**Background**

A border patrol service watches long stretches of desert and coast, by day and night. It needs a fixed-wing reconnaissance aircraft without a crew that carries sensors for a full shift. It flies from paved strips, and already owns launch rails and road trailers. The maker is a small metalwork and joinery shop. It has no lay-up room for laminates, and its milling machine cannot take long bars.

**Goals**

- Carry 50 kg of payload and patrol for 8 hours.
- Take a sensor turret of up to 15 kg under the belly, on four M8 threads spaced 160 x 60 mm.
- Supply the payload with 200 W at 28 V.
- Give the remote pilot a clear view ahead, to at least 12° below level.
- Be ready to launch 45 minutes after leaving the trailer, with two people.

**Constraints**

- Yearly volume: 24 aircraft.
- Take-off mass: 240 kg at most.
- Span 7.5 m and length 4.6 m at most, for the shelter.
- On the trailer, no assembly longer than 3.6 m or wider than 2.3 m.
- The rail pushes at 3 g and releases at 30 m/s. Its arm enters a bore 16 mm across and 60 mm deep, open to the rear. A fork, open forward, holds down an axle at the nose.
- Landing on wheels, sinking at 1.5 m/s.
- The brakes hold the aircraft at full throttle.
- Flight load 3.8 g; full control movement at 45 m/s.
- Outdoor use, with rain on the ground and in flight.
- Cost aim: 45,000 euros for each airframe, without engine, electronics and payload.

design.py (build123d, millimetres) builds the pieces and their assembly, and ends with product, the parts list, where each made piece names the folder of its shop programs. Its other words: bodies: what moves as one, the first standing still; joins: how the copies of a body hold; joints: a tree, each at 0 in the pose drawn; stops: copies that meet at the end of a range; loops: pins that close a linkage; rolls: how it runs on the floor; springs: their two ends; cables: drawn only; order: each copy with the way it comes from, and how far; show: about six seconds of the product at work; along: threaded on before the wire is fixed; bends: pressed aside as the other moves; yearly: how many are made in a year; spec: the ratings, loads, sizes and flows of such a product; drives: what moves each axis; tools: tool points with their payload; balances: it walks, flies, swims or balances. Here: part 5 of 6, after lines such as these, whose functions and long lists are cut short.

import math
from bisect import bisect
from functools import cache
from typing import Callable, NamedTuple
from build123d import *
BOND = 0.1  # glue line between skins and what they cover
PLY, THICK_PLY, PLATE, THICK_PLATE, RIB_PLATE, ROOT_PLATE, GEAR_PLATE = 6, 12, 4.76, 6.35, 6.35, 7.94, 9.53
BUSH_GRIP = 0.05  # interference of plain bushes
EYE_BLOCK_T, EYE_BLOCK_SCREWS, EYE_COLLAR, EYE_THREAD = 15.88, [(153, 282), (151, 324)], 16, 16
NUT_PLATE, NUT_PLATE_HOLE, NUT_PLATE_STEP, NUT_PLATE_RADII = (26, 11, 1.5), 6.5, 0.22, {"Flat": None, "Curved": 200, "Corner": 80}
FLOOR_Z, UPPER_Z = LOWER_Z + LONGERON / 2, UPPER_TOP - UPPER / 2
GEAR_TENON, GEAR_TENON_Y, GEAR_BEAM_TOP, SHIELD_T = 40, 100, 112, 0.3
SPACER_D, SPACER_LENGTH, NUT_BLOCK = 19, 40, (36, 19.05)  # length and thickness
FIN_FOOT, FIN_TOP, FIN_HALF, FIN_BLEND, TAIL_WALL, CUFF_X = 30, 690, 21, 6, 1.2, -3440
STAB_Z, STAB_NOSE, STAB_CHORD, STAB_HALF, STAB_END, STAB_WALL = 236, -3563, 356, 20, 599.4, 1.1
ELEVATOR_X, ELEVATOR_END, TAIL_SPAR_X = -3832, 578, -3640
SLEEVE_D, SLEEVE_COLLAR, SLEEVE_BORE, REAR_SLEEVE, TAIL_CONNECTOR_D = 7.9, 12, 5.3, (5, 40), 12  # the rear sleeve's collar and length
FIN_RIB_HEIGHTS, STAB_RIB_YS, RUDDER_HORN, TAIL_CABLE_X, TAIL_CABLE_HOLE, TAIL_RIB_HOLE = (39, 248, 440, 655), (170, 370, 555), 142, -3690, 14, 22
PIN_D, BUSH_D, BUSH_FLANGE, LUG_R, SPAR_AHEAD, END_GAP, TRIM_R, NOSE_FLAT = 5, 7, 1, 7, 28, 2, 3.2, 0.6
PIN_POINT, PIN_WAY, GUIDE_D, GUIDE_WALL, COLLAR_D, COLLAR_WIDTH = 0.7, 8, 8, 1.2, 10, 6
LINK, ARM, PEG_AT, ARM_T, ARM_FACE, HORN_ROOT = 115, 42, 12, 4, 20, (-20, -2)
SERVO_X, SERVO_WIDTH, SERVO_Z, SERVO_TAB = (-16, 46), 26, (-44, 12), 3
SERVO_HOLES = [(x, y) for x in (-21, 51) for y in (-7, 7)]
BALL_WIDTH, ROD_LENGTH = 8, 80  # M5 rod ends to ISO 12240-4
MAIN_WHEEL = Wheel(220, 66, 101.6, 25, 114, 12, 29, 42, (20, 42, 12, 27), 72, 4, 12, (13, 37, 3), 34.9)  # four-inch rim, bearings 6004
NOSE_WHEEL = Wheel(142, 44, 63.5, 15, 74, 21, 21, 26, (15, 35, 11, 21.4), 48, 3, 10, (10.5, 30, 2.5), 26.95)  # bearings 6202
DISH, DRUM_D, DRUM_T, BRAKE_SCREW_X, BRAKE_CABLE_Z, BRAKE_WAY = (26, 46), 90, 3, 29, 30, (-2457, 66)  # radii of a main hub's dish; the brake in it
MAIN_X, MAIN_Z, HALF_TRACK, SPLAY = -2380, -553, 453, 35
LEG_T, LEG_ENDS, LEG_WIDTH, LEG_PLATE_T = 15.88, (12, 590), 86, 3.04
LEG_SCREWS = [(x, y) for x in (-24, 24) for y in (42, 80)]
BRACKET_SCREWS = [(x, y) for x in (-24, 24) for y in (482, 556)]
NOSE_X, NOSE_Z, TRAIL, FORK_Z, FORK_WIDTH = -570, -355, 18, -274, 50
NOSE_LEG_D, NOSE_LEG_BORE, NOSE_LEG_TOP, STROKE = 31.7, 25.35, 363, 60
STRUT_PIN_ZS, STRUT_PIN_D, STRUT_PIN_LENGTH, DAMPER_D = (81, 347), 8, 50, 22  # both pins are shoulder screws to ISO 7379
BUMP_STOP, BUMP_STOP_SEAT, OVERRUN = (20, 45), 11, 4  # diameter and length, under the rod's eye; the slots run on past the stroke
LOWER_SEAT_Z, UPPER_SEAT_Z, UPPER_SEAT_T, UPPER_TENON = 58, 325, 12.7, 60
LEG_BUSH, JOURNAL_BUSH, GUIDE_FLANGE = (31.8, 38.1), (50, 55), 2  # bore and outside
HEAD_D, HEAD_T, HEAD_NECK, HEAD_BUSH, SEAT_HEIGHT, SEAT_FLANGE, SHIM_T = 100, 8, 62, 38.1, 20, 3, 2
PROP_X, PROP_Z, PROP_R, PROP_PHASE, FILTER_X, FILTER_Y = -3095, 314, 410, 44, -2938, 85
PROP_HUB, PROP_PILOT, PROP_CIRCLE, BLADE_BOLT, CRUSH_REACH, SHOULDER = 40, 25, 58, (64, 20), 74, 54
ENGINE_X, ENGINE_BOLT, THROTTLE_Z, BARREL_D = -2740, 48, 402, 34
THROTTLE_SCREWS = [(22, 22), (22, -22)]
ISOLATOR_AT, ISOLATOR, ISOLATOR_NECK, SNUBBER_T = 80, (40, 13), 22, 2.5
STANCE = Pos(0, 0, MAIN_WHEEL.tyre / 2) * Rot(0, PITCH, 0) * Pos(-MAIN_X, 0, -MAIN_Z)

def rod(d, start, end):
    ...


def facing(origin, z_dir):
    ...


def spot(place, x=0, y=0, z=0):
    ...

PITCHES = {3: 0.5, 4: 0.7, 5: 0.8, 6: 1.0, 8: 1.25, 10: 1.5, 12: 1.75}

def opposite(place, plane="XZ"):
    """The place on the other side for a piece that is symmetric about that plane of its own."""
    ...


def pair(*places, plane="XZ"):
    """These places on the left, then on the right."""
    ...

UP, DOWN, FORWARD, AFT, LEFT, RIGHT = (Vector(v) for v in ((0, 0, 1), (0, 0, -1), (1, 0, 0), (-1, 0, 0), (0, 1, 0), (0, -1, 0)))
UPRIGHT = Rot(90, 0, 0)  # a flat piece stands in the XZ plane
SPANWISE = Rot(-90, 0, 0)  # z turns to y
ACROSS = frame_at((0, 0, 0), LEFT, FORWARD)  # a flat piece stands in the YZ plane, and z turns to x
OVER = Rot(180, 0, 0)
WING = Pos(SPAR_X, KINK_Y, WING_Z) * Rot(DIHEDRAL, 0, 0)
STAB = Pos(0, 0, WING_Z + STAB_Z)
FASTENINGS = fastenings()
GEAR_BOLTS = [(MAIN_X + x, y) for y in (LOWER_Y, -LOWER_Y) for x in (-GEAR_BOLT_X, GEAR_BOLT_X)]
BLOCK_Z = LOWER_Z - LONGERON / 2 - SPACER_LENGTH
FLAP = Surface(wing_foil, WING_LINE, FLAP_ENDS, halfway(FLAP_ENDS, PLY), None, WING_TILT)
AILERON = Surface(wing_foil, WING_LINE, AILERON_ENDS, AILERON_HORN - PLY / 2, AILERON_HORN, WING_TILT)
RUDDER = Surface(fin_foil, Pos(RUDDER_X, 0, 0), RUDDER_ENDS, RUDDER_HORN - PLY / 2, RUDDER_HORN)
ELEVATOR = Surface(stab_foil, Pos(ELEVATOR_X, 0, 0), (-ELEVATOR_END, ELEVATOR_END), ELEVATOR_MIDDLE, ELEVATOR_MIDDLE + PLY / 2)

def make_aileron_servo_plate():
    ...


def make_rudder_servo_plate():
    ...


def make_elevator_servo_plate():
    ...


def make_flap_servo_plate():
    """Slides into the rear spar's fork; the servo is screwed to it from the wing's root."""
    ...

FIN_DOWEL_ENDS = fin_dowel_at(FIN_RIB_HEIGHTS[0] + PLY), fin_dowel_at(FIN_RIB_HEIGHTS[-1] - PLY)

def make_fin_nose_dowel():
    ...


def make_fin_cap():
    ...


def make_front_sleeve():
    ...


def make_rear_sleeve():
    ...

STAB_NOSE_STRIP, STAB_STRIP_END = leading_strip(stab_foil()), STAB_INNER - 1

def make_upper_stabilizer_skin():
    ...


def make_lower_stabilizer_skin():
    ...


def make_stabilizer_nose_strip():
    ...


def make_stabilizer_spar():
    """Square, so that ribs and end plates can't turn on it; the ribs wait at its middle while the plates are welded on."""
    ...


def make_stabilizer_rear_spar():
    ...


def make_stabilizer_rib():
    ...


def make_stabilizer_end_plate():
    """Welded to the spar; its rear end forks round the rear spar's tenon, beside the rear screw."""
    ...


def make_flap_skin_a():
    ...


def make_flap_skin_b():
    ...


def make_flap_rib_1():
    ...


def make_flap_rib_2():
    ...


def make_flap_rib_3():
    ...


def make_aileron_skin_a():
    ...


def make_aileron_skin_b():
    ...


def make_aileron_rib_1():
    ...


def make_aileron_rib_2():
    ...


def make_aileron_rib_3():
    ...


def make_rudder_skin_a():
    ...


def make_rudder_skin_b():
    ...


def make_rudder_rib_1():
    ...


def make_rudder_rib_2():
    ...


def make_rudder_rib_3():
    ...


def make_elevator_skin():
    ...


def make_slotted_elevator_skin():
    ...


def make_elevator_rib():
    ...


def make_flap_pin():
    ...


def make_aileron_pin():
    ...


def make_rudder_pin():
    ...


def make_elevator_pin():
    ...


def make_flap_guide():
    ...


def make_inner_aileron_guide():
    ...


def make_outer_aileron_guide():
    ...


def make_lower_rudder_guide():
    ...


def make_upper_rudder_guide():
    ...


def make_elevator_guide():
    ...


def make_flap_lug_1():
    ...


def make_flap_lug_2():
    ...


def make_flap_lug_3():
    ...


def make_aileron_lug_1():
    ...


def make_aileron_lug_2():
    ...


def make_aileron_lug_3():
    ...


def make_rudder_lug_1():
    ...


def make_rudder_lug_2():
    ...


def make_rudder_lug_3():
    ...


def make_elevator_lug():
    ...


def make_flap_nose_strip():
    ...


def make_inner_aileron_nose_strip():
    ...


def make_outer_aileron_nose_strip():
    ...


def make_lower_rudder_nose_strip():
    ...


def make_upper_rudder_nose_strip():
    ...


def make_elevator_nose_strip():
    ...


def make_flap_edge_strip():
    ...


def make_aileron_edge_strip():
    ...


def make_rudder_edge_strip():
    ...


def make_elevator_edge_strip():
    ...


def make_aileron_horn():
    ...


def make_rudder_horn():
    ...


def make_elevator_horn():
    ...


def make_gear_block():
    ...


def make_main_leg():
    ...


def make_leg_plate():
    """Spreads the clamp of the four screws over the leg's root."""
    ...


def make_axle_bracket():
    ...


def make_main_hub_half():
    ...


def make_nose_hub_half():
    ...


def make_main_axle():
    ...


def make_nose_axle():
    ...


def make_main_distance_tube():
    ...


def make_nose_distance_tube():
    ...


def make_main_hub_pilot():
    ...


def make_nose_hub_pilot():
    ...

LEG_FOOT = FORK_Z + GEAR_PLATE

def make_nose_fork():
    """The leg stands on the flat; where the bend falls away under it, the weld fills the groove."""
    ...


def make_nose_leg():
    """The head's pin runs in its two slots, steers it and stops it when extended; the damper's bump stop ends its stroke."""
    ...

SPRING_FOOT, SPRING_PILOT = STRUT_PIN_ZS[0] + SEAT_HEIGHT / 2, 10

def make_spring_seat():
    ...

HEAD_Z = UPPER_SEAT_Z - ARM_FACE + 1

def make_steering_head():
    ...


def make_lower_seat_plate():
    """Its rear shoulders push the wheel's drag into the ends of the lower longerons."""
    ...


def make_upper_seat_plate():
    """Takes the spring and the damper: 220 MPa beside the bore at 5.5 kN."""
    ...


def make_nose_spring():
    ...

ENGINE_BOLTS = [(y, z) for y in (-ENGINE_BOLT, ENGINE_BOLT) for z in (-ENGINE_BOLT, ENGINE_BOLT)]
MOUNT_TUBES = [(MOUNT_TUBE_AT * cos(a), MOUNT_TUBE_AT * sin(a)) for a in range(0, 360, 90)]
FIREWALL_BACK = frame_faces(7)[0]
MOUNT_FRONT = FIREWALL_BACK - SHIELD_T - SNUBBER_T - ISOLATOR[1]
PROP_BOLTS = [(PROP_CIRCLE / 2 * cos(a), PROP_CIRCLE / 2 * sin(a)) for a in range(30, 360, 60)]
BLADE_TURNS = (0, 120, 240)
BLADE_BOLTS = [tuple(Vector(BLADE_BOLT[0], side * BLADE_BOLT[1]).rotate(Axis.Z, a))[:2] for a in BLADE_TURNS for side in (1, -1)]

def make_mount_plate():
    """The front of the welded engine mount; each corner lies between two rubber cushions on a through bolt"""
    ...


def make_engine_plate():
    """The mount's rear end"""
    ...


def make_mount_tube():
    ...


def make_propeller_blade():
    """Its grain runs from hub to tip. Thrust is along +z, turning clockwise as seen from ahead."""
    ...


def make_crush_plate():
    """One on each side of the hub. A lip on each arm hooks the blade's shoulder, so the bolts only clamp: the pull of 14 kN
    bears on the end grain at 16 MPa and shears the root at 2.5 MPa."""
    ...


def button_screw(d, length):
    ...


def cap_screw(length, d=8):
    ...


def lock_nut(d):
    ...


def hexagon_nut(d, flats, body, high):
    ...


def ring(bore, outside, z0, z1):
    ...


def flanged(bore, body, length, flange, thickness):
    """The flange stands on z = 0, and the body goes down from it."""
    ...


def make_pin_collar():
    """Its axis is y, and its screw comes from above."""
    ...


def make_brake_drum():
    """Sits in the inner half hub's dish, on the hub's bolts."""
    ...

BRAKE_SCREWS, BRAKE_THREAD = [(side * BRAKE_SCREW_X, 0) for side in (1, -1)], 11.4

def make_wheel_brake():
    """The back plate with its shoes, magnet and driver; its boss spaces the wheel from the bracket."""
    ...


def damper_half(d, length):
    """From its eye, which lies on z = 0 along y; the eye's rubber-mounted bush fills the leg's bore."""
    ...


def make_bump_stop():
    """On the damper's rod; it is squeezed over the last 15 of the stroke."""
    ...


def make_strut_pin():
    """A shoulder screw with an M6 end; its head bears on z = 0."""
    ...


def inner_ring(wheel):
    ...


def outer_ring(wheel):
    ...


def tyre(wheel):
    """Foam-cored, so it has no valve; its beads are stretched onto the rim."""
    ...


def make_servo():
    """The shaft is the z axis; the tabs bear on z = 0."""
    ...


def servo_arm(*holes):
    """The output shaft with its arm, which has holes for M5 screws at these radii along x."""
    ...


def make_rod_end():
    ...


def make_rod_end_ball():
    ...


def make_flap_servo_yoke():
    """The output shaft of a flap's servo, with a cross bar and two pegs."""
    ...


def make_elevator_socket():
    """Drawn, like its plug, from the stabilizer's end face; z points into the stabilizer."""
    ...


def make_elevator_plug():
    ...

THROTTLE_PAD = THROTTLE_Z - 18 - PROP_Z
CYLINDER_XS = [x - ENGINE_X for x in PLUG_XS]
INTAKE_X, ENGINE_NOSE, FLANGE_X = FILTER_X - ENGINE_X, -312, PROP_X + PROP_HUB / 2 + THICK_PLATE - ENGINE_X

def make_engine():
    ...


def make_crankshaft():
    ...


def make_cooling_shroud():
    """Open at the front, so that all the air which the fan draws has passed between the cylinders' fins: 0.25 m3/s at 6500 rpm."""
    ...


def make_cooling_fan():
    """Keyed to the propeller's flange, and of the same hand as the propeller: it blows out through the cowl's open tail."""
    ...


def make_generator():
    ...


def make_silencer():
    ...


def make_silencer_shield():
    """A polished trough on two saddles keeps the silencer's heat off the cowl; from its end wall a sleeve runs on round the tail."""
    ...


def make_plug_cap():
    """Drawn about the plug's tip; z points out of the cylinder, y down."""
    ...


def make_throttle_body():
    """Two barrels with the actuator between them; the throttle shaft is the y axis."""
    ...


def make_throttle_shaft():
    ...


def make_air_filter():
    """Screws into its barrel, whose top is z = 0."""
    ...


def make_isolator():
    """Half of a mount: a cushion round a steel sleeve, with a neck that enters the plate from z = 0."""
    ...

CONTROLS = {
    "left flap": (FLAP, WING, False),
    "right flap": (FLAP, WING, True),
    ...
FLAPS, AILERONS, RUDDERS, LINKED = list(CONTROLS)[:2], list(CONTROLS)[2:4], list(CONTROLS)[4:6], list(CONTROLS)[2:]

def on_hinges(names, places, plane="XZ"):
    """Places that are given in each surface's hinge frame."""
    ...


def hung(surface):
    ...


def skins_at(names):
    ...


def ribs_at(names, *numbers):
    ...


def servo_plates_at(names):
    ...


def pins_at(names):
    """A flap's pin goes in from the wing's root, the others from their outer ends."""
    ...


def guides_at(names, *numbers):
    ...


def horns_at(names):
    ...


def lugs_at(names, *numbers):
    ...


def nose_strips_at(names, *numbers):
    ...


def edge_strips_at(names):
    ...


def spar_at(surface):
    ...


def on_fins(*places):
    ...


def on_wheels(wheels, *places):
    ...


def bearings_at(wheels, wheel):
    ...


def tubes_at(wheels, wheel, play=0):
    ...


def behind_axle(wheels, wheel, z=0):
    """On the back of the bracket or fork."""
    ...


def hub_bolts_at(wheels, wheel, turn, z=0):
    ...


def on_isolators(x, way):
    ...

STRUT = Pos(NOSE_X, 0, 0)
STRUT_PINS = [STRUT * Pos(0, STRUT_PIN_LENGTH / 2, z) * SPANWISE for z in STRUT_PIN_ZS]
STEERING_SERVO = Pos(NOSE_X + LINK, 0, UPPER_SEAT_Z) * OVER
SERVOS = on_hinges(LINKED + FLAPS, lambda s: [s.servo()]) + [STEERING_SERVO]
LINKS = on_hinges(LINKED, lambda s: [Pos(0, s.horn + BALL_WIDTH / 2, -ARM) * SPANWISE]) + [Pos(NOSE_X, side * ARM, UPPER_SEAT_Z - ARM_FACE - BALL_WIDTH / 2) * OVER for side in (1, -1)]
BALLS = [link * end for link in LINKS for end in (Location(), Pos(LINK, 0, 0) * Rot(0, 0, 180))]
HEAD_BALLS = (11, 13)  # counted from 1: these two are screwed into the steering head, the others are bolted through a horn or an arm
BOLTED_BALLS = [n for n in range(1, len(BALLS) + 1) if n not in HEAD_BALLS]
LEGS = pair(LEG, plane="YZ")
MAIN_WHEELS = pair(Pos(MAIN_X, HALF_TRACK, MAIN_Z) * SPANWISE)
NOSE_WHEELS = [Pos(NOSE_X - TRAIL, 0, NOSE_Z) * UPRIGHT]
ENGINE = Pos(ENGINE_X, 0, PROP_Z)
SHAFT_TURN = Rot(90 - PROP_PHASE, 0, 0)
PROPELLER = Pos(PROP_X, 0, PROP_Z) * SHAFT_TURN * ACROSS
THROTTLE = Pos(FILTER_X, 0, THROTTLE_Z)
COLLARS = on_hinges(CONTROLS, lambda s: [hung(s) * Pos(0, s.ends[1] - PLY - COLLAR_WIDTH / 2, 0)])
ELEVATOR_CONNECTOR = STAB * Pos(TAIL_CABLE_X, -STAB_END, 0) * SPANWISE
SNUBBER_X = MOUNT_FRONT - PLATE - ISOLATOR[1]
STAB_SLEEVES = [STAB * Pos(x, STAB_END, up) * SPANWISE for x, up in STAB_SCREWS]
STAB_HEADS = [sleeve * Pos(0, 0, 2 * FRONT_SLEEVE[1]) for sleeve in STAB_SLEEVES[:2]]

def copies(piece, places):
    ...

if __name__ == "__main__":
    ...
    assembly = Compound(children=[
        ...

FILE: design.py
        *copies(make_fin_cap(), on_fins(Pos(0, FIN_TOP + BOND + PLY / 2, 0) * UPRIGHT)),  # Fin cap
        *copies(make_fin_nose_dowel(), on_fins(facing(FIN_DOWEL_ENDS[0], FIN_DOWEL_ENDS[1] - FIN_DOWEL_ENDS[0]))),  # Fin nose dowel
        *copies(make_front_sleeve(), pair(*STAB_SLEEVES[:2], *(p * OVER for p in STAB_HEADS))),  # Front sleeve
        *copies(make_rear_sleeve(), pair(STAB_SLEEVES[2])),  # Rear sleeve
        *copies(button_screw(5, 60), pair(*STAB_HEADS)),  # Front stabilizer screw
        *copies(button_screw(5, 55), pair(STAB_SLEEVES[2] * Pos(0, 0, REAR_SLEEVE[1]))),  # Rear stabilizer screw
        *copies(lock_nut(5), pair(*(p * Pos(0, 0, -THICK_PLATE) * OVER for p in STAB_SLEEVES))),  # Stabilizer nut
        *copies(make_upper_stabilizer_skin(), [STAB]),  # Upper stabilizer skin
        *copies(make_lower_stabilizer_skin(), [STAB]),  # Lower stabilizer skin
        *copies(make_stabilizer_spar(), [STAB * Pos(TAIL_SPAR_X, 0.5 - STAB_END, 0) * SPANWISE]),  # Stabilizer spar
        *copies(make_stabilizer_rear_spar(), [STAB * spar_at(ELEVATOR)]),  # Stabilizer rear spar
        *copies(make_stabilizer_rib(), pair(*(STAB * Pos(0, y, 0) * UPRIGHT for y in STAB_RIB_YS), plane="XY")),  # Stabilizer rib
        *copies(make_stabilizer_nose_strip(), [STAB * Pos(0, STAB_STRIP_END, 0) * UPRIGHT]),  # Stabilizer nose strip
        *copies(make_stabilizer_end_plate(), pair(STAB * Pos(0, STAB_END - THICK_PLATE / 2, 0) * UPRIGHT, plane="XY")),  # Stabilizer end plate
        *copies(make_elevator_socket(), [ELEVATOR_CONNECTOR]),  # Elevator socket
        *copies(make_elevator_plug(), [ELEVATOR_CONNECTOR]),  # Elevator plug
        *copies(make_flap_skin_a(), skins_at(FLAPS)),  # Flap skin A
        *copies(make_flap_skin_b(), skins_at(FLAPS)),  # Flap skin B
        *copies(make_flap_rib_1(), ribs_at(FLAPS, 0)),  # Flap rib 1
        *copies(make_flap_rib_2(), ribs_at(FLAPS, 1)),  # Flap rib 2
        *copies(make_flap_rib_3(), ribs_at(FLAPS, 2)),  # Flap rib 3
        *copies(make_flap_pin(), pins_at(FLAPS)),  # Flap pin
        *copies(make_flap_guide(), guides_at(FLAPS, 0, 1)),  # Flap guide
        *copies(make_aileron_skin_a(), skins_at(AILERONS)),  # Aileron skin A
        *copies(make_aileron_skin_b(), skins_at(AILERONS)),  # Aileron skin B
        *copies(make_aileron_rib_1(), ribs_at(AILERONS, 0)),  # Aileron rib 1
        *copies(make_aileron_rib_2(), ribs_at(AILERONS, 1)),  # Aileron rib 2
        *copies(make_aileron_rib_3(), ribs_at(AILERONS, 2)),  # Aileron rib 3
        *copies(make_aileron_pin(), pins_at(AILERONS)),  # Aileron pin
        *copies(make_inner_aileron_guide(), guides_at(AILERONS, 0)),  # Inner aileron guide
        *copies(make_outer_aileron_guide(), guides_at(AILERONS, 1)),  # Outer aileron guide
        *copies(make_aileron_horn(), horns_at(AILERONS)),  # Aileron horn
        *copies(make_rudder_skin_a(), skins_at(RUDDERS)),  # Rudder skin A
        *copies(make_rudder_skin_b(), skins_at(RUDDERS)),  # Rudder skin B
        *copies(make_rudder_rib_1(), ribs_at(RUDDERS, 0)),  # Rudder rib 1
        *copies(make_rudder_rib_2(), ribs_at(RUDDERS, 1)),  # Rudder rib 2
        *copies(make_rudder_rib_3(), ribs_at(RUDDERS, 2)),  # Rudder rib 3
        *copies(make_rudder_pin(), pins_at(RUDDERS)),  # Rudder pin
        *copies(make_lower_rudder_guide(), guides_at(RUDDERS, 0)),  # Lower rudder guide
        *copies(make_upper_rudder_guide(), guides_at(RUDDERS, 1)),  # Upper rudder guide
        *copies(make_rudder_horn(), horns_at(RUDDERS)),  # Rudder horn
        *copies(make_elevator_skin(), skins_at(["elevator"])),  # Elevator skin
        *copies(make_slotted_elevator_skin(), skins_at(["elevator"])),  # Slotted elevator skin
        *copies(make_elevator_rib(), ribs_at(["elevator"], 0, 1, 2)),  # Elevator rib
        *copies(make_elevator_pin(), pins_at(["elevator"])),  # Elevator pin
        *copies(make_elevator_guide(), guides_at(["elevator"], 0, 1)),  # Elevator guide
        *copies(make_elevator_horn(), horns_at(["elevator"])),  # Elevator horn
        *copies(make_flap_lug_1(), lugs_at(FLAPS, 0)),  # Flap lug 1
        *copies(make_flap_lug_2(), lugs_at(FLAPS, 1)),  # Flap lug 2
        *copies(make_flap_lug_3(), lugs_at(FLAPS, 2)),  # Flap lug 3
        *copies(make_aileron_lug_1(), lugs_at(AILERONS, 0)),  # Aileron lug 1
        *copies(make_aileron_lug_2(), lugs_at(AILERONS, 1)),  # Aileron lug 2
        *copies(make_aileron_lug_3(), lugs_at(AILERONS, 2)),  # Aileron lug 3
        *copies(make_rudder_lug_1(), lugs_at(RUDDERS, 0)),  # Rudder lug 1
        *copies(make_rudder_lug_2(), lugs_at(RUDDERS, 1)),  # Rudder lug 2
        *copies(make_rudder_lug_3(), lugs_at(RUDDERS, 2)),  # Rudder lug 3
        *copies(make_elevator_lug(), lugs_at(["elevator"], 0, 1, 2)),  # Elevator lug
        *copies(make_flap_nose_strip(), nose_strips_at(FLAPS, 0, 1)),  # Flap nose strip
        *copies(make_inner_aileron_nose_strip(), nose_strips_at(AILERONS, 0)),  # Inner aileron nose strip
        *copies(make_outer_aileron_nose_strip(), nose_strips_at(AILERONS, 1)),  # Outer aileron nose strip
        *copies(make_lower_rudder_nose_strip(), nose_strips_at(RUDDERS, 0)),  # Lower rudder nose strip
        *copies(make_upper_rudder_nose_strip(), nose_strips_at(RUDDERS, 1)),  # Upper rudder nose strip
        *copies(make_elevator_nose_strip(), nose_strips_at(["elevator"], 0, 1)),  # Elevator nose strip

        *copies(make_flap_edge_strip(), edge_strips_at(FLAPS)),  # Flap edge strip
        *copies(make_aileron_edge_strip(), edge_strips_at(AILERONS)),  # Aileron edge strip
        *copies(make_rudder_edge_strip(), edge_strips_at(RUDDERS)),  # Rudder edge strip
        *copies(make_elevator_edge_strip(), edge_strips_at(["elevator"])),  # Elevator edge strip
        *copies(flanged(PIN_D + 0.06, BUSH_D + BUSH_GRIP, PLATE, 11, BUSH_FLANGE), on_hinges(CONTROLS, lambda s: [facing((0, y + way * PLATE / 2, 0), LEFT * way) for y, way in s.lugs()])),  # Hinge bush
        *copies(make_pin_collar(), COLLARS),  # Pin collar
        *copies(rod(3, (0, 0, 0), (0, 0, -3)), [p * Pos(0, 0, PIN_D / 2 + 3) for p in COLLARS]),  # Collar screw with thread lock
        *copies(make_aileron_servo_plate(), servo_plates_at(AILERONS)),  # Aileron servo plate
        *copies(make_rudder_servo_plate(), servo_plates_at(RUDDERS)),  # Rudder servo plate
        *copies(make_elevator_servo_plate(), servo_plates_at(["elevator"])),  # Elevator servo plate
        *copies(make_flap_servo_plate(), servo_plates_at(FLAPS)),  # Flap servo plate
        *copies(make_servo(), SERVOS[:5]),  # Servo
        *copies(servo_arm(ARM), [p * (Rot(0, 0, -90) if CONTROLS[name][2] else Rot(0, 0, 90)) for name, p in zip(LINKED, SERVOS)]),  # Servo arm
        *copies(make_servo(), SERVOS[5:7]),  # Flap servo
        *copies(make_flap_servo_yoke(), on_hinges(FLAPS, lambda s: [hung(s) * s.servo()])),  # Flap servo yoke
        *copies(make_servo(), [STEERING_SERVO]),  # Steering servo
        *copies(servo_arm(ARM, -ARM), [STEERING_SERVO * Rot(0, 0, 90)]),  # Steering servo arm
        *copies(button_screw(4, 8), [p * (Pos(x, y) * OVER if k in (5, 6) else Pos(x, y, SERVO_TAB)) for k, p in enumerate(SERVOS) for x, y in SERVO_HOLES]),  # Servo screw with thread lock
        *copies(rod(5, (0, 0, 0), (0, 0, -ROD_LENGTH)), [p * facing(((LINK - ROD_LENGTH) / 2, 0, 0), AFT) for p in LINKS]),  # Link rod
        *copies(make_rod_end(), BALLS),  # Rod end
        *copies(make_rod_end_ball(), BALLS),  # Rod end ball
        *copies(hexagon_nut(5, 8, 2.5, 2.5), [p * Pos(27, 0, 0) * ACROSS for p in BALLS]),  # Jam nut
        *copies(button_screw(5, 20), [BALLS[n - 1] * Pos(0, 0, BALL_WIDTH / 2) for n in BOLTED_BALLS]),  # Link screw
        *copies(lock_nut(5), [BALLS[n - 1] * Pos(0, 0, -BALL_WIDTH / 2 - (PLATE if n % 2 else ARM_T)) * OVER for n in BOLTED_BALLS]),  # Link nut
        *copies(button_screw(5, 16), [BALLS[n - 1] * Pos(0, 0, BALL_WIDTH / 2) for n in HEAD_BALLS]),  # Steering screw with thread lock
        *copies(ring(5.3, 10, 0, 1), [p * Pos(0, 0, -BALL_WIDTH / 2 - 1) for p in LINKS[5:]]),  # Link washer
        *copies(make_gear_block(), [Pos(MAIN_X, 0, BLOCK_Z) * ACROSS]),  # Gear block
        *copies(cap_screw(90), [Pos(x, y, FLOOR_Z + GEAR_PLATE) for x, y in GEAR_BOLTS]),  # Gear bolt with thread lock
        *copies(make_main_leg(), [leg * Pos(0, 0, LEG_T / 2) for leg in LEGS]),  # Main leg
        *copies(make_leg_plate(), [leg * Pos(0, 0, LEG_T + LEG_PLATE_T / 2) for leg in LEGS]),  # Leg plate
        *copies(button_screw(8, 35), [leg * Pos(x, y, LEG_T + LEG_PLATE_T) for leg in LEGS for x, y in LEG_SCREWS]),  # Leg screw with thread lock
        *copies(make_axle_bracket(), [leg * Pos(0, 0, LEG_T) for leg in LEGS]),  # Axle bracket
        *copies(button_screw(6, 20), [leg * Pos(x, y, LEG_T + GEAR_PLATE) for leg in LEGS for x, y in BRACKET_SCREWS]),  # Bracket screw with thread lock
        *copies(make_main_axle(), MAIN_WHEELS),  # Main axle
        *copies(make_main_distance_tube(), tubes_at(MAIN_WHEELS, MAIN_WHEEL)),  # Main distance tube
        *copies(make_main_hub_half(), on_wheels(MAIN_WHEELS, Location(), OVER)),  # Main hub half
        *copies(make_main_hub_pilot(), tubes_at(MAIN_WHEELS, MAIN_WHEEL, 0.4)),  # Main hub pilot
        *copies(make_brake_drum(), MAIN_WHEELS),  # Brake drum
        *copies(make_wheel_brake(), MAIN_WHEELS),  # Wheel brake
        *copies(button_screw(6, 20), [p * Pos(x, y) for p in behind_axle(MAIN_WHEELS, MAIN_WHEEL) for x, y in BRAKE_SCREWS]),  # Brake screw with thread lock
        *copies(tyre(MAIN_WHEEL), MAIN_WHEELS),  # Main tyre
        *copies(inner_ring(MAIN_WHEEL), bearings_at(MAIN_WHEELS, MAIN_WHEEL)),  # Main bearing inner ring
        *copies(outer_ring(MAIN_WHEEL), bearings_at(MAIN_WHEELS, MAIN_WHEEL)),  # Main bearing outer ring
        *copies(button_screw(5, 35), hub_bolts_at(MAIN_WHEELS, MAIN_WHEEL, OVER, DRUM_T)),  # Main hub bolt
        *copies(ring(*MAIN_WHEEL.washer[:2], 0, MAIN_WHEEL.washer[2]), behind_axle(MAIN_WHEELS, MAIN_WHEEL)),  # Main axle washer
        *copies(lock_nut(MAIN_WHEEL.thread), behind_axle(MAIN_WHEELS, MAIN_WHEEL, MAIN_WHEEL.washer[2])),  # Main axle nut
        *copies(make_nose_axle(), NOSE_WHEELS),  # Nose axle
        *copies(make_nose_distance_tube(), tubes_at(NOSE_WHEELS, NOSE_WHEEL)),  # Nose distance tube
        *copies(make_nose_hub_half(), on_wheels(NOSE_WHEELS, Location(), OVER)),  # Nose hub half
        *copies(make_nose_hub_pilot(), tubes_at(NOSE_WHEELS, NOSE_WHEEL, 0.4)),  # Nose hub pilot
        *copies(ring(NOSE_WHEEL.bearing[0] + 0.1, 21, -NOSE_WHEEL.stand_off, -NOSE_WHEEL.boss), NOSE_WHEELS),  # Nose axle spacer
        *copies(tyre(NOSE_WHEEL), NOSE_WHEELS),  # Nose tyre
        *copies(inner_ring(NOSE_WHEEL), bearings_at(NOSE_WHEELS, NOSE_WHEEL)),  # Nose bearing inner ring
        *copies(outer_ring(NOSE_WHEEL), bearings_at(NOSE_WHEELS, NOSE_WHEEL)),  # Nose bearing outer ring
        *copies(button_screw(5, 50), hub_bolts_at(NOSE_WHEELS, NOSE_WHEEL, OVER)),  # Nose hub bolt
        *copies(ring(*NOSE_WHEEL.washer[:2], 0, NOSE_WHEEL.washer[2]), behind_axle(NOSE_WHEELS, NOSE_WHEEL)),  # Nose axle washer
        *copies(lock_nut(NOSE_WHEEL.thread), behind_axle(NOSE_WHEELS, NOSE_WHEEL, NOSE_WHEEL.washer[2])),  # Nose axle nut
        *copies(lock_nut(5), hub_bolts_at(MAIN_WHEELS, MAIN_WHEEL, Location()) + hub_bolts_at(NOSE_WHEELS, NOSE_WHEEL, Location())),  # Hub nut
        *copies(make_nose_fork(), [STRUT * Pos(0, 0, FORK_Z)]),  # Nose fork
        *copies(make_nose_leg(), [STRUT * Pos(0, 0, LEG_FOOT)]),  # Nose leg
        *copies(make_spring_seat(), [STRUT * Pos(0, 0, SPRING_FOOT)]),  # Spring seat
        *copies(make_nose_spring(), [STRUT * Pos(0, 0, SPRING_FOOT)]),  # Nose spring
        *copies(damper_half(DAMPER_D, 165), [STRUT * Pos(0, 0, STRUT_PIN_ZS[0])]),  # Damper
        *copies(damper_half(8, 124), [STRUT * Pos(0, 0, STRUT_PIN_ZS[1]) * OVER]),  # Damper rod
        *copies(make_bump_stop(), [STRUT * Pos(0, 0, STRUT_PIN_ZS[1] - BUMP_STOP_SEAT) * OVER]),  # Bump stop
        *copies(make_steering_head(), [STRUT * Pos(0, 0, HEAD_Z)]),  # Steering head
        *copies(make_strut_pin(), STRUT_PINS[:1]),  # Seat pin
        *copies(make_strut_pin(), STRUT_PINS[1:]),  # Head pin
        *copies(ring(6.4, 12, 0, 1.6), [p * Pos(0, 0, -STRUT_PIN_LENGTH) * OVER for p in STRUT_PINS]),  # Pin washer
        *copies(lock_nut(6), [p * Pos(0, 0, -STRUT_PIN_LENGTH - 1.6) * OVER for p in STRUT_PINS]),  # Pin nut
        *copies(ring(JOURNAL_BUSH[0] + 0.1, HEAD_NECK, 0, SHIM_T), [STRUT * Pos(0, 0, UPPER_SEAT_Z + UPPER_SEAT_T)]),  # Strut washer
        *copies(make_lower_seat_plate(), [STRUT * Pos(0, 0, LOWER_SEAT_Z + GEAR_PLATE / 2)]),  # Lower seat plate
        *copies(make_upper_seat_plate(), [STRUT * Pos(0, 0, UPPER_SEAT_Z + UPPER_SEAT_T / 2)]),  # Upper seat plate
        *copies(flanged(LEG_BUSH[0], LEG_BUSH[1] + BUSH_GRIP, 12.7, 44.5, GUIDE_FLANGE), [STRUT * Pos(0, 0, LOWER_SEAT_Z + GEAR_PLATE)]),  # Lower strut bush
        *copies(ring(LEG_BUSH[0], LEG_BUSH[1] + BUSH_GRIP, 0, HEAD_BUSH), [STRUT * Pos(0, 0, HEAD_Z - SPRING_PILOT)]),  # Head bush
        *copies(flanged(JOURNAL_BUSH[0], JOURNAL_BUSH[1] + BUSH_GRIP, UPPER_SEAT_T, HEAD_NECK + 1, GUIDE_FLANGE), [STRUT * Pos(0, 0, UPPER_SEAT_Z) * OVER]),  # Upper strut bush
        *copies(make_isolator(), on_isolators(MOUNT_FRONT, FORWARD) + on_isolators(MOUNT_FRONT - PLATE, AFT)),  # Engine isolator
        *copies(ring(8.4, ISOLATOR[0], 0, SNUBBER_T), on_isolators(FIREWALL_BACK + THICK_PLY, FORWARD) + on_isolators(FIREWALL_BACK - SHIELD_T, AFT) + on_isolators(SNUBBER_X, AFT)),  # Isolator washer
        *copies(cap_screw(65), on_isolators(FIREWALL_BACK + THICK_PLY + SNUBBER_T, FORWARD)),  # Isolator bolt
        *copies(lock_nut(8), on_isolators(SNUBBER_X - SNUBBER_T, AFT)),  # Isolator nut
        *copies(make_mount_plate(), [Pos(MOUNT_FRONT - PLATE / 2, 0, PROP_Z) * ACROSS]),  # Mount plate
        *copies(make_engine_plate(), [ENGINE * Pos(PLATE / 2, 0, 0) * ACROSS]),  # Engine plate
        *copies(make_mount_tube(), [ENGINE * Pos(PLATE, y, z) * ACROSS for y, z in MOUNT_TUBES]),  # Mount tube
        *copies(cap_screw(16), [ENGINE * Pos(PLATE, y, z) * ACROSS for y, z in ENGINE_BOLTS]),  # Mount screw with thread lock
        *copies(make_engine(), [ENGINE]),  # Engine
        *copies(make_crankshaft(), [ENGINE * SHAFT_TURN]),  # Crankshaft
        *copies(make_generator(), [ENGINE * ACROSS]),  # Generator
        *copies(make_silencer(), pair(ENGINE * Pos(0, FILTER_Y, 0))),  # Silencer
        *copies(make_silencer_shield(), pair(ENGINE * Pos(0, FILTER_Y, 0))),  # Silencer shield
        *copies(make_cooling_shroud(), [ENGINE]),  # Cooling shroud
        *copies(make_cooling_fan(), [ENGINE * SHAFT_TURN]),  # Cooling fan
        *copies(make_plug_cap(), pair(*(ENGINE * Pos(x, 168, 0) * SPANWISE for x in CYLINDER_XS), plane="YZ")),  # Plug cap
        *copies(make_throttle_body(), [THROTTLE]),  # Throttle body
        *copies(make_throttle_shaft(), [THROTTLE]),  # Throttle shaft
        *copies(cap_screw(50, 6), [THROTTLE * Pos(x, y, 20) for x, y in THROTTLE_SCREWS]),  # Throttle screw with thread lock
        *copies(make_air_filter(), pair(THROTTLE * Pos(0, FILTER_Y, 26))),  # Air filter
        *copies(make_propeller_blade(), [PROPELLER * Rot(0, 0, a) for a in BLADE_TURNS]),  # Propeller blade
        *copies(make_crush_plate(), [PROPELLER * turn * Pos(0, 0, -PROP_HUB / 2) for turn in (OVER, Location())]),  # Crush plate
        *copies(cap_screw(65), [PROPELLER * Pos(x, y, -PROP_HUB / 2 - THICK_PLATE) * OVER for x, y in BLADE_BOLTS]),  # Blade bolt
        *copies(lock_nut(8), [PROPELLER * Pos(x, y, PROP_HUB / 2 + THICK_PLATE) for x, y in BLADE_BOLTS]),  # Blade nut
        *copies(cap_screw(65), [PROPELLER * Pos(x, y, -PROP_HUB / 2 - THICK_PLATE) * OVER for x, y in PROP_BOLTS]),  # Propeller bolt with thread lock
    ])


# ================================================================================================ the product
def at(place=Location(), x=0, y=0, z=0):
    return list(spot(STANCE * place, x, y, z))


def toward(direction, place=Location()):
    """A direction of that frame, as the aircraft stands."""
    return list(spot(STANCE * place, *direction) - spot(STANCE * place))


def some(piece, *numbers):
    return [f"{piece}-{n}" for n in numbers]


def run(piece, count, turn=0):
    """So many copies in a row; turn counts such rows from 0."""
    return some(piece, *range(turn * count + 1, (turn + 1) * count + 1))


SIDES = [(1, "Left", LEFT), (2, "Right", RIGHT)]
PANEL_FRAMES = [WING, opposite(WING)]
HINGES = dict(zip(CONTROLS, on_hinges(CONTROLS, lambda s: [Location()])))


def made(material, finish, *names):
    return {name: {"folder": name.lower().replace(" ", "_"), "material": material, "finish": finish} for name in names}


def bought(what, *names, **words):
    return {name: {"bought": what, **words} for name in names}


def thread(d, start, end, male=False, pitch=None):
    return {"male": male, "d": d, "pitch": pitch or PITCHES[d], "from": list(start), "to": list(end)}


def both(*names):
    return [f"{side} {name}" for name in names for side in ("Left", "Right")]


def numbered(name, count):
    return [f"{name} {n + 1}" for n in range(count)]


ALUMINIUM, HARD_ALUMINIUM, STEEL = "aluminium 6061-T6", "aluminium 7075-T6", "structural steel S355"
SERVO = "brushless servo actuator 28 V 1.5 A 10 N m with magnetic encoder"
# The engine is started from outside, at the propeller's hub.
ENGINE_UNIT = "two-stroke flat-four petrol motor 20 kW 31 N m with speed encoder, generator, cooling fan, shroud and silencers shielded to the ends of their tails"
ENGINE_THREADS = [thread(8, (0, y, z), (-16, y, z)) for y, z in ENGINE_BOLTS] + [thread(6, (INTAKE_X + x, y, THROTTLE_PAD), (INTAKE_X + x, y, THROTTLE_PAD - 16)) for x, y in THROTTLE_SCREWS]
THROTTLE_UNIT = "twin throttle body with 28 V servo actuator and position encoder"
BARREL_THREADS = [thread(BARREL_D, (0, side * FILTER_Y, 26), (0, side * FILTER_Y, 16), pitch=1.5) for side in (1, -1)]
NOSE_STRIPS = {
    FLAP: ["Flap nose strip"] * 2,
    AILERON: ["Inner aileron nose strip", "Outer aileron nose strip"],
    RUDDER: ["Lower rudder nose strip", "Upper rudder nose strip"],
    ELEVATOR: ["Elevator nose strip"] * 2,
}
ROD_END = "rod end ISO 12240-4 M5 female"
DAMPER = "hydraulic damper 266 between eyes, 64 stroke, 3 kN at 1.5 m/s, with bump stop"
BRAKE = "electric shoe brake for a drum of 90, 28 V 1.5 A 40 N m, with driver"  # both together hold 730 N, against 600 N of thrust
NUT_PLATE_WORDS = {"material": "stainless steel", "finish": "stainless steel", "grams": 4, "threads": [thread(4, (NUT_PLATE_HOLE, 0, 0), (NUT_PLATE_HOLE, 0, -5))]}
BLACK, DARK, ZINC = {"finish": "black plastic"}, {"finish": "dark grey paint", "material": "aluminium"}, {"material": "steel", "finish": "zinc steel"}

PIECES = {
    **made("PC", "white paint", *both("nose side", "centre side", "upper cowl", "lower cowl", "tail cowl"), "Nose hatch", "Rear deck"),
    **made("PC", "white paint", *both(*(f"{length} {half} wing skin" for length in ("inner", "outer") for half in ("upper", "lower")))),
    **made("PC", "white paint", "Upper centre skin", "Lower centre skin", "Plain fin skin", "Slotted fin skin", "Cable fin skin", "Upper stabilizer skin", "Lower stabilizer skin"),
    **made("PC", "white paint", *(f"{surface} skin {half}" for surface in ("Flap", "Aileron", "Rudder") for half in "AB"), "Elevator skin", "Slotted elevator skin"),
    **made("PC", "white plastic", "Front keel strip", "Middle keel strip", "Rear keel strip", *both("hatch land", "cowl strip")),
    **made("ASA", "white paint", *both("wing tip"), "Boom cap"),
    **made("resin", "white paint", "Nose blister", "Cowl blister", "Aerial fairing", *both("aileron hatch"), "Rudder hatch", "Elevator hatch"),
    **made("resin", "smoke grey clear", "Nose window"),
    **made("plywood", "plywood", "Nose frame", *numbered("Frame", 6), "Firewall", "Hatch sill", "Bay web", "Payload floor", "Tank floor", "Rear floor", "Avionics deck", "Camera shelf", "Battery shelf", "Tank chock"),
    **made("plywood", "plywood", "Centre rib", "Connector disc", "Plug disc", "Wing spar", "Spar doubler", "Nose rib", "Wing rear spar", *numbered("Wing rib", 9), "Fin rear spar", "Stabilizer rear spar", "Stabilizer rib"),
    **made("plywood", "white paint", *numbered("Fin rib", 4), "Fin cap", *numbered("Flap rib", 3), *numbered("Aileron rib", 3), *numbered("Rudder rib", 3), "Elevator rib"),
    **made("spruce", "spruce", "Spar stringer", "Nose dowel", "Inner skin stiffener", "Outer skin stiffener", "Fin nose dowel", "Centre nose strip", "Centre edge strip", "Stabilizer nose strip"),
    **made("spruce", "spruce", *(f"{surface} edge strip" for surface in ("Flap", "Aileron", "Rudder", "Elevator")), *sorted({name for names in NOSE_STRIPS.values() for name in names})),
    **made("beech", "#7a4520 paint", "Propeller blade"),
    **made(ALUMINIUM, "aluminium", "Lower longeron", "Gear plate", "Centre rear spar", "Root rib", "Boom rib", "Boom spigot", "Boom liner", "Boom nut ring", "Fin socket", *both("joiner socket"), "Fin spar", "Stabilizer spar"),
    **made(ALUMINIUM, "aluminium", "Bolt spacer", "Longeron sleeve", "Spigot sleeve", "Front sleeve", "Rear sleeve", "Eye block", "Rear eye block"),
    **made("ABS", "white plastic", "Flap guide", "Inner aileron guide", "Outer aileron guide", "Lower rudder guide", "Upper rudder guide", "Elevator guide"),
    **made(ALUMINIUM, "aluminium", *numbered("Flap lug", 3), *numbered("Aileron lug", 3), *numbered("Rudder lug", 3), "Elevator lug"),
    **made(ALUMINIUM, "aluminium", *(f"{surface} servo plate" for surface in ("Flap", "Aileron", "Rudder", "Elevator"))),
    **made(ALUMINIUM, "aluminium", "Lower seat plate", "Spring seat", "Steering head", "Crush plate", "Main distance tube", "Nose distance tube", "Main hub pilot", "Nose hub pilot"),
    **made(ALUMINIUM, "white paint", "Boom", "Stabilizer end plate", "Aileron horn", "Rudder horn", "Elevator horn"),
    **made(ALUMINIUM, "black paint", "Gear block", "Leg plate", "Main hub half", "Nose hub half"),
    **made(HARD_ALUMINIUM, "aluminium", "Wing joiner", "Spar cap", "Spar root plate", "Socket yoke", "Upper longeron", "Wing nut block", "Upper seat plate"),
    **made(HARD_ALUMINIUM, "black paint", "Main leg"),
    **made(STEEL, "black paint", "Nose fork", "Mount plate", "Engine plate", "Mount tube"),
    **made(STEEL, "zinc steel", "Axle bracket"),
    **made("alloy steel 42CrMo4", "blackened steel", "Main axle", "Nose axle"),
    **made("alloy steel 42CrMo4", "black paint", "Nose leg"),
    **made("stainless steel 304", "stainless steel", "Flap pin", "Aileron pin", "Rudder pin", "Elevator pin", "Tank strap", "Fire shield"),
    **made("aluminium 5052-H32", "aluminium", "Vapour shield"),
    **made("spring steel", "spring steel", "Nose spring"),
    **made("HDPE", "white plastic", "Fuel tank"),
    **made("FR4", "green", "Power board"),
    **bought("ISO7380 M4x8", "Cover screw", "Hatch screw", "Servo screw with thread lock"),
    **bought("ISO7380 M3x16", "Board screw with thread lock"),
    **bought("ISO7380 M4x10", "Unit screw with thread lock"),
    **bought("ISO7380 M4x12", "Deck screw with thread lock"),
    **bought("ISO7380 M4x16", "Firewall screw with thread lock"),
    **bought("ISO7380 M5x16", "Steering screw with thread lock"),
    **bought("ISO7380 M5x20", "Link screw"),
    **bought("ISO7380 M5x35", "Main hub bolt"),
    **bought("ISO7380 M5x50", "Nose hub bolt"),
    **bought("ISO7380 M5x55", "Rear stabilizer screw"),
    **bought("ISO7380 M5x60", "Front stabilizer screw"),
    **bought("ISO7380 M6x12", "Boom screw with thread lock"),
    **bought("ISO7380 M6x20", "Bracket screw with thread lock", "Brake screw with thread lock"),
    **bought("ISO7380 M6x25", "Eye block screw with thread lock"),
    **bought("ISO7380 M8x50", "Turret post screw with thread lock"),
    **bought("ISO7380 M8x25", "Socket bolt"),
    **bought("ISO7380 M8x30", "Rear eye screw with thread lock"),
    **bought("ISO10642 M4x12", "Spar cap screw with thread lock"),
    **bought("ISO4026 M3x3", "Collar screw with thread lock"),
    **bought("ISO4762 M6x12", "Wing lock screw with thread lock"),
    **bought("ISO7380 M8x35", "Leg screw with thread lock", finish="blackened steel"),
    **bought("ISO4762 M6x50", "Throttle screw with thread lock"),
    **bought("ISO4762 M8x16", "Mount screw with thread lock"),
    **bought("ISO4762 M8x65", "Propeller bolt with thread lock", "Blade bolt", "Isolator bolt"),
    **bought("ISO4762 M8x80", "Spigot bolt"),
    **bought("ISO4762 M8x90", "Gear bolt with thread lock", "Rear wing bolt with thread lock"),
    **bought("ISO4762 M8x110", "Front wing bolt with thread lock"),
    **bought("ISO7040 M5", "Hub nut", "Link nut", "Stabilizer nut"),
    **bought("ISO7040 M6", "Pin nut"),
    **bought("ISO7040 M8", "Blade nut", "Isolator nut", "Socket nut", "Spigot nut"),
    **bought("ISO7040 M10", "Nose axle nut"),
    **bought("ISO7040 M12", "Main axle nut"),
    **bought("ISO4035 M5", "Jam nut"),
    **bought("ISO4035 M6x0.75", "Ignition switch nut"),
    **bought("ISO4035 M12x1", "Stop switch nut"),
    **bought("ISO7089 M5", "Link washer"),
    **bought("ISO7089 M6", "Eye block washer", "Pin washer"),
    **bought("ISO7089 M8", "Turret post washer", "Rear eye washer"),
    **bought("large washer ISO 7093 10.5 x 30 x 2.5", "Nose axle washer", grams=12, **ZINC),
    **bought("large washer ISO 7093 13 x 37 x 3", "Main axle washer", grams=22, **ZINC),
    **bought("snubbing washer 8.4 x 40 x 2.5", "Isolator washer", grams=23, **ZINC),
    **bought("shim ring DIN 988 50 x 62 x 2", "Strut washer", grams=16, **ZINC),
    **bought("spacer ring 15 x 21 x 5", "Nose axle spacer", grams=6.5, **ZINC),
    **bought("shaft collar DIN 705 5 x 10 x 6", "Pin collar", grams=2.5, threads=[thread(3, (0, 0, COLLAR_D / 2), (0, 0, PIN_D / 2))], **ZINC),
    **bought("TAPPING 3.5x13", "Floor screw"),
    **bought(f"ROD M5x{ROD_LENGTH}", "Link rod"),
    **bought("shoulder screw ISO 7379 8 x 50 M6, 12.9", "Seat pin", "Head pin", grams=27, threads=[thread(6, (0, 0, -STRUT_PIN_LENGTH), (0, 0, -STRUT_PIN_LENGTH - 11), True)], **ZINC),
    **bought("ISO2338 12x50", "Wing dowel"),
    **bought("BEARING 6004", "Main bearing inner ring", "Main bearing outer ring"),
    **bought("BEARING 6202", "Nose bearing inner ring", "Nose bearing outer ring"),
    **bought("toggle switch 28 V 5 A with M6 bush", "Ignition switch", material="brass", finish="nickel", grams=5, threads=[thread(6, (0, 0, 0), (0, 0, 8), True, 0.75)]),
    **bought("two-pole locking master switch 28 V 50 A with M12 bush", "Stop switch", material="brass", finish="nickel", grams=85, threads=[thread(12, (0, 0, 0), (0, 0, 10), True, 1)]),
    **bought("bonded self-locking nut plate M4, flat base", "Flat nut plate", "Hatch nut plate", **NUT_PLATE_WORDS),
    **bought("bonded self-locking nut plate M4, base curved to R200", "Curved nut plate", **NUT_PLATE_WORDS),
    **bought("bonded self-locking nut plate M4, base curved to R80", "Corner nut plate", **NUT_PLATE_WORDS),
    **bought("blind nut M6 for plywood", "Tie-down nut", grams=4, threads=[thread(6, (0, 0, 1), (0, 0, 0.5 - PLY))], **ZINC),
    **bought("threaded spacer 19 x 40 M8", "Turret post", material="aluminium", finish="aluminium", grams=26, threads=[thread(8, (0, 0, SPACER_LENGTH), (0, 0, 0))]),
    **bought("blind nut M4 for plywood", "Blind nut", "Firewall nut", material="steel", finish="zinc steel", grams=2, threads=[thread(4, (0, 0, 1), (0, 0, 0.5 - PLY))]),
    **bought("blind nut M3 for plywood", "Board nut", material="steel", finish="zinc steel", grams=1, threads=[thread(3, (0, 0, 1), (0, 0, 0.5 - PLY))]),
    **bought("collar eye bolt M8 x 16, grade 8, for 140 kg along and 70 kg across", "Lifting eye", "Side lifting eye", grams=28, threads=[thread(8, (0, 0, 0), (0, 0, -EYE_THREAD), True)], **ZINC),
    **bought("blanking plug 25", "Access plug", material="rubber EPDM", finish="white plastic", grams=3),
    **bought("blanking plug 15", "Bolt way plug", material="rubber EPDM", finish="white plastic", grams=1),
    **bought("breather plug 28 with rain-tight membrane", "Breather", material="rubber EPDM", finish="black rubber", grams=4),
    **bought("clamshell vent 30", "Bay vent", material="PA6", finish="white plastic", grams=3),
    **bought("self-adhesive sealing strip 4 x 3", "Hatch seal", material="rubber EPDM", finish="black rubber", grams=40),
    **bought("grommet 11.5 x 14", "Boom grommet", material="rubber EPDM", finish="black rubber", grams=1),
    **bought("grommet 16 x 20", "Loom grommet", material="rubber EPDM", finish="black rubber", grams=2),
    **bought("grommet 8 x 14", "Hose grommet", material="rubber NBR", finish="black rubber", grams=1),
    **bought("self-adhesive foam strip 30 x 6", "Strap pad", material="foam", finish="black rubber", grams=7),
    **bought("nylon spacer 3.2 x 6 x 6", "Board spacer", material="PA6", finish="white plastic", grams=0.2),
    **bought("flanged plain bush 5 x 7 x 5", "Hinge bush", material="acetal", grams=0.3, **BLACK),
    **bought("flanged self-lubricating bush 31.8 x 38.1 x 14.7", "Lower strut bush", material="bronze", finish="bronze", grams=45),
    **bought("self-lubricating bush 31.8 x 38.1 x 38.1", "Head bush", material="bronze", finish="bronze", grams=98),
    **bought("flanged self-lubricating bush 50 x 55 x 14.7", "Upper strut bush", material="bronze", finish="bronze", grams=56),
    **bought(DAMPER, "Damper", material="steel", finish="black paint", grams=230),
    **bought(DAMPER, "Damper rod", material="steel", finish="chrome", grams=60),
    **bought(DAMPER, "Bump stop", material="rubber NBR", finish="black rubber", grams=13),
    **bought("brake drum 90 x 25", "Brake drum", material="steel", finish="black paint", grams=240),
    **bought(BRAKE, "Wheel brake", material="aluminium", finish="black paint", grams=280, threads=[thread(6, (x, y, -MAIN_WHEEL.stand_off), (x, y, BRAKE_THREAD - MAIN_WHEEL.stand_off)) for x, y in BRAKE_SCREWS]),
    **bought(ROD_END, "Rod end", material="stainless steel", finish="stainless steel", grams=14, threads=[thread(5, (27, 0, 0), (14, 0, 0))]),
    **bought(ROD_END, "Rod end ball", material="stainless steel", finish="stainless steel", grams=4),
    **bought("tyre 2.50-4", "Main tyre", material="rubber", finish="black rubber", grams=650),
    **bought("tyre 142 x 44", "Nose tyre", material="rubber", finish="black rubber", grams=260),
    **bought("centre-bonded mount cushion 40 x 13 with sleeve 8.4", "Engine isolator", material="rubber NBR", finish="black rubber", grams=26),
    **bought(ENGINE_UNIT, "Engine", material="aluminium", finish="aluminium", grams=10600, threads=ENGINE_THREADS),
    **bought(ENGINE_UNIT, "Crankshaft", material="steel", finish="steel", grams=1050, threads=[thread(8, (FLANGE_X, y, z), (FLANGE_X + 14, y, z)) for y, z in PROP_BOLTS]),
    **bought(ENGINE_UNIT, "Generator", grams=1100, **DARK),
    **bought(ENGINE_UNIT, "Silencer", material="stainless steel", finish="stainless steel", grams=550),
    **bought(ENGINE_UNIT, "Silencer shield", material="stainless steel", finish="stainless steel", grams=160),
    **bought(ENGINE_UNIT, "Cooling shroud", material="aluminium", finish="black paint", grams=480),
    **bought(ENGINE_UNIT, "Cooling fan", material="aluminium", finish="black paint", grams=220),
    **bought("screened spark plug cap", "Plug cap", material="silicone", finish="black rubber", grams=35),
    **bought(THROTTLE_UNIT, "Throttle body", material="aluminium", finish="aluminium", grams=520, threads=BARREL_THREADS),
    **bought(THROTTLE_UNIT, "Throttle shaft", material="brass", finish="brass", grams=60),
    **bought("screw-on air filter 64 x 67 M34", "Air filter", material="aluminium", finish="black paint", grams=90, threads=[thread(BARREL_D, (0, 0, 0), (0, 0, -8), True, 1.5)]),
    **bought(SERVO, "Servo", "Flap servo", "Steering servo", grams=260, **DARK),
    **bought(SERVO, "Servo arm", material="aluminium", finish="aluminium", grams=20),
    **bought(SERVO, "Flap servo yoke", material="aluminium", finish="aluminium", grams=14),
    **bought(SERVO, "Steering servo arm", material="aluminium", finish="aluminium", grams=28),
    **bought("lithium battery 25.9 V 40 Ah with protection board, 40 A fuse and thermistor", "Battery", grams=6400, **BLACK),
    **bought("autopilot 28 V 8 W with inertial and air data sensors", "Autopilot", grams=380, **DARK),
    **bought("command radio 28 V 10 W", "Command radio", grams=160, **DARK),
    **bought("video transmitter 28 V 20 W", "Video transmitter", grams=190, **DARK),
    **bought("engine controller with ignition 28 V 50 W", "Engine controller", grams=420, **DARK),
    **bought("finned generator regulator 28 V 700 W", "Generator regulator", grams=520, **DARK),
    **bought("fuel pump with filter 28 V 30 W", "Fuel pump", grams=430, **DARK),
    **bought("solenoid shut-off valve for petrol, shut without current, 28 V 5 W", "Fuel valve", grams=130, **DARK),
    **bought("forward camera 28 V 4 W, picture 50 degrees high", "Camera", grams=210, **BLACK),
    **bought("satellite receiver 28 V 1 W", "Satellite receiver", grams=45, **BLACK),
    **bought("stub aerial 2.3 GHz", "Aerial", grams=18, **BLACK),
    **bought("whip aerial 900 MHz with base", "Command aerial", grams=22, **BLACK),
    **bought("pitot tube 8 mm", "Pitot tube", material="stainless steel", finish="stainless steel", grams=20),
    **bought("expanding tank stopper 40 with three nipples", "Tank fitting", material="rubber NBR", finish="black rubber", grams=70),
    **bought("expanding tank stopper 76", "Hand hole plug", material="rubber NBR", finish="black rubber", grams=90),
    **bought("tank outlet elbow with rubber seat 12", "Sump outlet", material="rubber NBR", finish="black rubber", grams=12),
    **bought("push-to-open fuel drain cock 14 with nipple", "Drain cock", material="brass", finish="brass", grams=60),
    **bought("flush fuel coupling 20 with check valve", "Filler coupling", material="aluminium", finish="aluminium", grams=18),
    **bought("flush tank vent 8", "Tank vent", material="aluminium", finish="aluminium", grams=4),
    **bought("LED navigation lamp 46 mm 28 V 3 W", "Wing tip lamp", material="PC", finish="#c01818 plastic", grams=40),
    **bought("LED navigation lamp 40 mm 28 V 2 W", "Tail lamp", material="PC", finish="#c01818 plastic", grams=30),
    **bought("keyed blind-mate socket 20, 6 poles 7 A", "Cable socket", material="brass", finish="nickel", grams=20),
    **bought("keyed blind-mate plug 20 with floating insert, 6 poles 7 A", "Cable plug", material="brass", finish="nickel", grams=26),
    **bought("keyed blind-mate socket 12, 4 poles 5 A", "Elevator socket", material="brass", finish="nickel", grams=6),
    **bought("keyed blind-mate plug 12 with floating insert, 4 poles 5 A", "Elevator plug", material="brass", finish="nickel", grams=8),
    **bought("sealed push-pull socket 20, 4 poles 12 A and one coaxial", "Turret socket", material="brass", finish="nickel", grams=24),
}


# ---- What moves as one
def surface_copies(name):
    """Skins, ribs from the inner end outward, pin, and the two guides of a control surface; a horn counts as its middle rib."""
    if name == "elevator":
        ribs = run("Elevator rib", 5)
        return ["Elevator skin-1", "Slotted elevator skin-1"], [*ribs[:2], "Elevator horn-1", ribs[2], *ribs[:2:-1]], "Elevator pin-1", run("Elevator guide", 2)
    kind, k = name.split()[1].title(), int(name.startswith("right"))
    middle = run("Flap rib 2", 2, k) if kind == "Flap" else [f"{kind} horn-{k + 1}", f"{kind} rib 2-{k + 1}"]
    guides = run("Flap guide", 2, k) if kind == "Flap" else [f"{end} {kind.lower()} guide-{k + 1}" for end in (("Inner", "Outer") if kind == "Aileron" else ("Lower", "Upper"))]
    return [f"{kind} skin {half}-{k + 1}" for half in "AB"], [*run(f"{kind} rib 1", 2, k), *middle, *run(f"{kind} rib 3", 2, k)[::-1]], f"{kind} pin-{k + 1}", guides


def collar_copies(name):
    return [f"{piece}-{list(CONTROLS).index(name) + 1}" for piece in ("Pin collar", "Collar screw with thread lock")]


def strip_copies(name):
    """The strips behind a surface's seams."""
    k, (inner, outer) = int(name.startswith("right")), NOSE_STRIPS[CONTROLS[name][0]]
    return [*(run(inner, 2, k) if inner == outer else [f"{inner}-{k + 1}", f"{outer}-{k + 1}"]), f"{name.split()[-1].title()} edge strip-{k + 1}"]


def lug_copies(name):
    return run("Elevator lug", 3) if name == "elevator" else [f"{lug}-{1 + name.startswith('right')}" for lug in numbered(f"{name.split()[-1].title()} lug", 3)]


def ball(number):
    """A rod end's ball, its screw, and the nut if it has one."""
    if number in HEAD_BALLS:
        return [f"Rod end ball-{number}", f"Steering screw with thread lock-{HEAD_BALLS.index(number) + 1}"]
    return [f"Rod end ball-{number}", *(f"{name}-{BOLTED_BALLS.index(number) + 1}" for name in ("Link screw", "Link nut"))]


def link_copies(k):
    return [f"Link rod-{k + 1}", *run("Rod end", 2, k), *run("Jam nut", 2, k)]


def hub_fasteners(kind, k):
    return (run("Main hub bolt", 4, k), run("Hub nut", 4, k)) if kind == "Main" else (run("Nose hub bolt", 3), some("Hub nut", 9, 10, 11))


def wheel_copies(kind, k):
    bolts, nuts = hub_fasteners(kind, k)
    return [f"{kind} tyre-{k + 1}", *run(f"{kind} hub half", 2, k), f"{kind} hub pilot-{k + 1}", *run(f"{kind} bearing outer ring", 2, k), *bolts, *nuts, *[f"Brake drum-{k + 1}"] * (kind == "Main")]

WHEELS = {"left wheel": ("Main", 0, MAIN_WHEELS[0]), "right wheel": ("Main", 1, MAIN_WHEELS[1]), "nose wheel": ("Nose", 0, NOSE_WHEELS[0])}
STEERING_LINKS = {"left steering link": 5, "right steering link": 6}
BODIES = {
    "airframe": ["Frame 4-1"],
    "steering": ["Steering head-1", "Head bush-1", "Head pin-1", "Pin washer-2", "Pin nut-2", "Damper rod-1", "Bump stop-1", "Strut washer-1", "Nose spring-1", *run("Link washer", 2), *ball(11), *ball(13)],
    "steering arm": ["Steering servo arm-1", *ball(12), *ball(14)],
    **{name: link_copies(k) for name, k in STEERING_LINKS.items()},
    "nose leg": ["Nose leg-1", "Nose fork-1", "Spring seat-1", "Seat pin-1", "Pin washer-1", "Pin nut-1", "Damper-1", "Nose axle-1", "Nose distance tube-1", "Nose axle spacer-1", *run("Nose bearing inner ring", 2), "Nose axle washer-1", "Nose axle nut-1"],
    **{name: wheel_copies(kind, k) for name, (kind, k, _) in WHEELS.items()},
    "propeller": ["Crankshaft-1", "Cooling fan-1", *run("Propeller blade", 3), *run("Crush plate", 2), *run("Blade bolt", 6), *run("Blade nut", 6), *run("Propeller bolt with thread lock", 6)],
    "throttle": ["Throttle shaft-1"],
}
for name in CONTROLS:
    skins, ribs, pin, guides = surface_copies(name)
    BODIES[name] = [*skins, *ribs, pin, *guides, *strip_copies(name), *collar_copies(name)]
for k, name in enumerate(FLAPS):
    BODIES[name] += [f"Flap servo yoke-{k + 1}"]
for k, name in enumerate(LINKED):
    BODIES[name] += ball(2 * k + 1)
    BODIES |= {f"{name} arm": [f"Servo arm-{k + 1}", *ball(2 * k + 2)], f"{name} link": link_copies(k)}


# ---- Joints and drives
def hinge(name, on, place, axis=UP, limits=None, **words):
    return {"name": name, "type": "hinge", "on": on, "moves": name, "at": at(place), "axis": toward(axis, place), **({"range": limits} if limits else {}), **words}


def linkage(name, arm, surface, k):
    """The link's hinge on the servo's arm, and the pin that closes the parallelogram; both are ball ends that move in one plane"""
    return hinge(name, arm, LINKS[k] * Pos(LINK, 0, 0)), {"between": [name, surface], "at": at(LINKS[k]), "axis": toward(UP, LINKS[k])}


# The servos' own limits end these ranges.
THROWS = {FLAP: [0, 30], AILERON: [-20, 20], RUDDER: [-25, 25], ELEVATOR: [-25, 25]}  # positive: trailing edge down, or to the left
STEER = 30
LINKAGES = [linkage(f"{name} link", f"{name} arm", name, k) for k, name in enumerate(LINKED)] + [linkage(name, "steering arm", "steering", k) for name, k in STEERING_LINKS.items()]
JOINTS = [
    hinge("propeller", "airframe", ENGINE, AFT),
    hinge("throttle", "airframe", THROTTLE, LEFT, [0, 90]),
    *(hinge(name, "airframe", HINGES[name] * Pos(0, surface.middle, 0), RIGHT, THROWS[surface]) for name, (surface, *_) in CONTROLS.items() if not CONTROLS[name][2]),
    *(hinge(name, "airframe", HINGES[name] * Pos(0, -surface.middle, 0), RIGHT, THROWS[surface]) for name, (surface, *_) in CONTROLS.items() if CONTROLS[name][2]),
    hinge("steering", "airframe", STRUT * Pos(0, 0, UPPER_SEAT_Z), UP, [-STEER, STEER]),
    {"name": "nose leg", "type": "slide", "on": "steering", "moves": "nose leg", "at": at(STRUT, z=STRUT_PIN_ZS[0]), "axis": toward(UP), "range": [0, STROKE + OVERRUN]},
    *(hinge(name, "nose leg" if kind == "Nose" else "airframe", Pos(place.position), LEFT) for name, (kind, _, place) in WHEELS.items()),
    *(hinge(f"{name} arm", "airframe", SERVOS[k]) for k, name in enumerate(LINKED)),
    hinge("steering arm", "airframe", STEERING_SERVO),
    *(joint for joint, _ in LINKAGES),
]
DRIVES = [
    {"joint": "propeller", "by": ["Engine-1", "Crankshaft-1"], "rated": 29, "peak": 31, "speed": 6500 * 6},
    {"joint": "throttle", "by": ["Throttle body-1", "Throttle shaft-1"], "rated": 0.8, "peak": 1.6, "speed": 90},
    *({"joint": name, "by": [f"Flap servo-{k + 1}", f"Flap servo yoke-{k + 1}"], "rated": 10, "peak": 16, "speed": 15} for k, name in enumerate(FLAPS)),
    *({"joint": name, "by": [f"Servo-{k + 1}", f"Servo arm-{k + 1}"], "rated": 10, "peak": 16, "speed": 150} for k, name in enumerate(LINKED)),
    {"joint": "steering", "by": ["Steering servo-1", "Steering servo arm-1"], "rated": 10, "peak": 16, "speed": 60},
]

# ---- Joins
JOINS = []


def join(how, ones, others):
    """Each of the first to each of the second; a name without a number is its first copy."""
    listed = lambda names: [n if n.rpartition("-")[2].isdigit() else f"{n}-1" for n in ([names] if isinstance(names, str) else names)]
    JOINS.extend([a, b, how] for a in listed(ones) for b in listed(others))


def panel_copy(name, side):
    return f"{name.capitalize()}-1" if name in ("nose hatch", "rear deck") else f"{'Left' if side > 0 else 'Right'} {name}-1"


def holder_of(fastening):
    return panel_copy(fastening.backing() or fastening.holder, -1 if fastening.cover == fastening.holder else fastening.side)


NUT_PLATES = {f"{kind} nut plate-{k + 1}": f for kind in NUT_PLATE_RADII for k, f in enumerate(f for f in FASTENINGS if f.base() == kind)}
POD_FRAMES = numbered("Frame", 6) + ["Firewall"]
join("glue", run("Lower longeron", 2), POD_FRAMES[1:])
join("glue", run("Upper longeron", 2), POD_FRAMES[3:])
join("glue", ["Lower seat plate", "Upper seat plate"], POD_FRAMES[:2])
join("glue", run("Hatch sill", 2), POD_FRAMES[:4])
join("glue", run("Bay web", 2), [*POD_FRAMES[2:4], "Payload floor"])
join("glue", "Payload floor", [*run("Lower longeron", 2), *run("Tie-down nut", 8)])
join("glue", "Nose frame", ["Camera shelf", "Battery shelf"])
join("glue", "Battery shelf", "Frame 1")
join("glue", "Gear plate", POD_FRAMES[5:])
join("glue", "Fire shield", "Firewall")
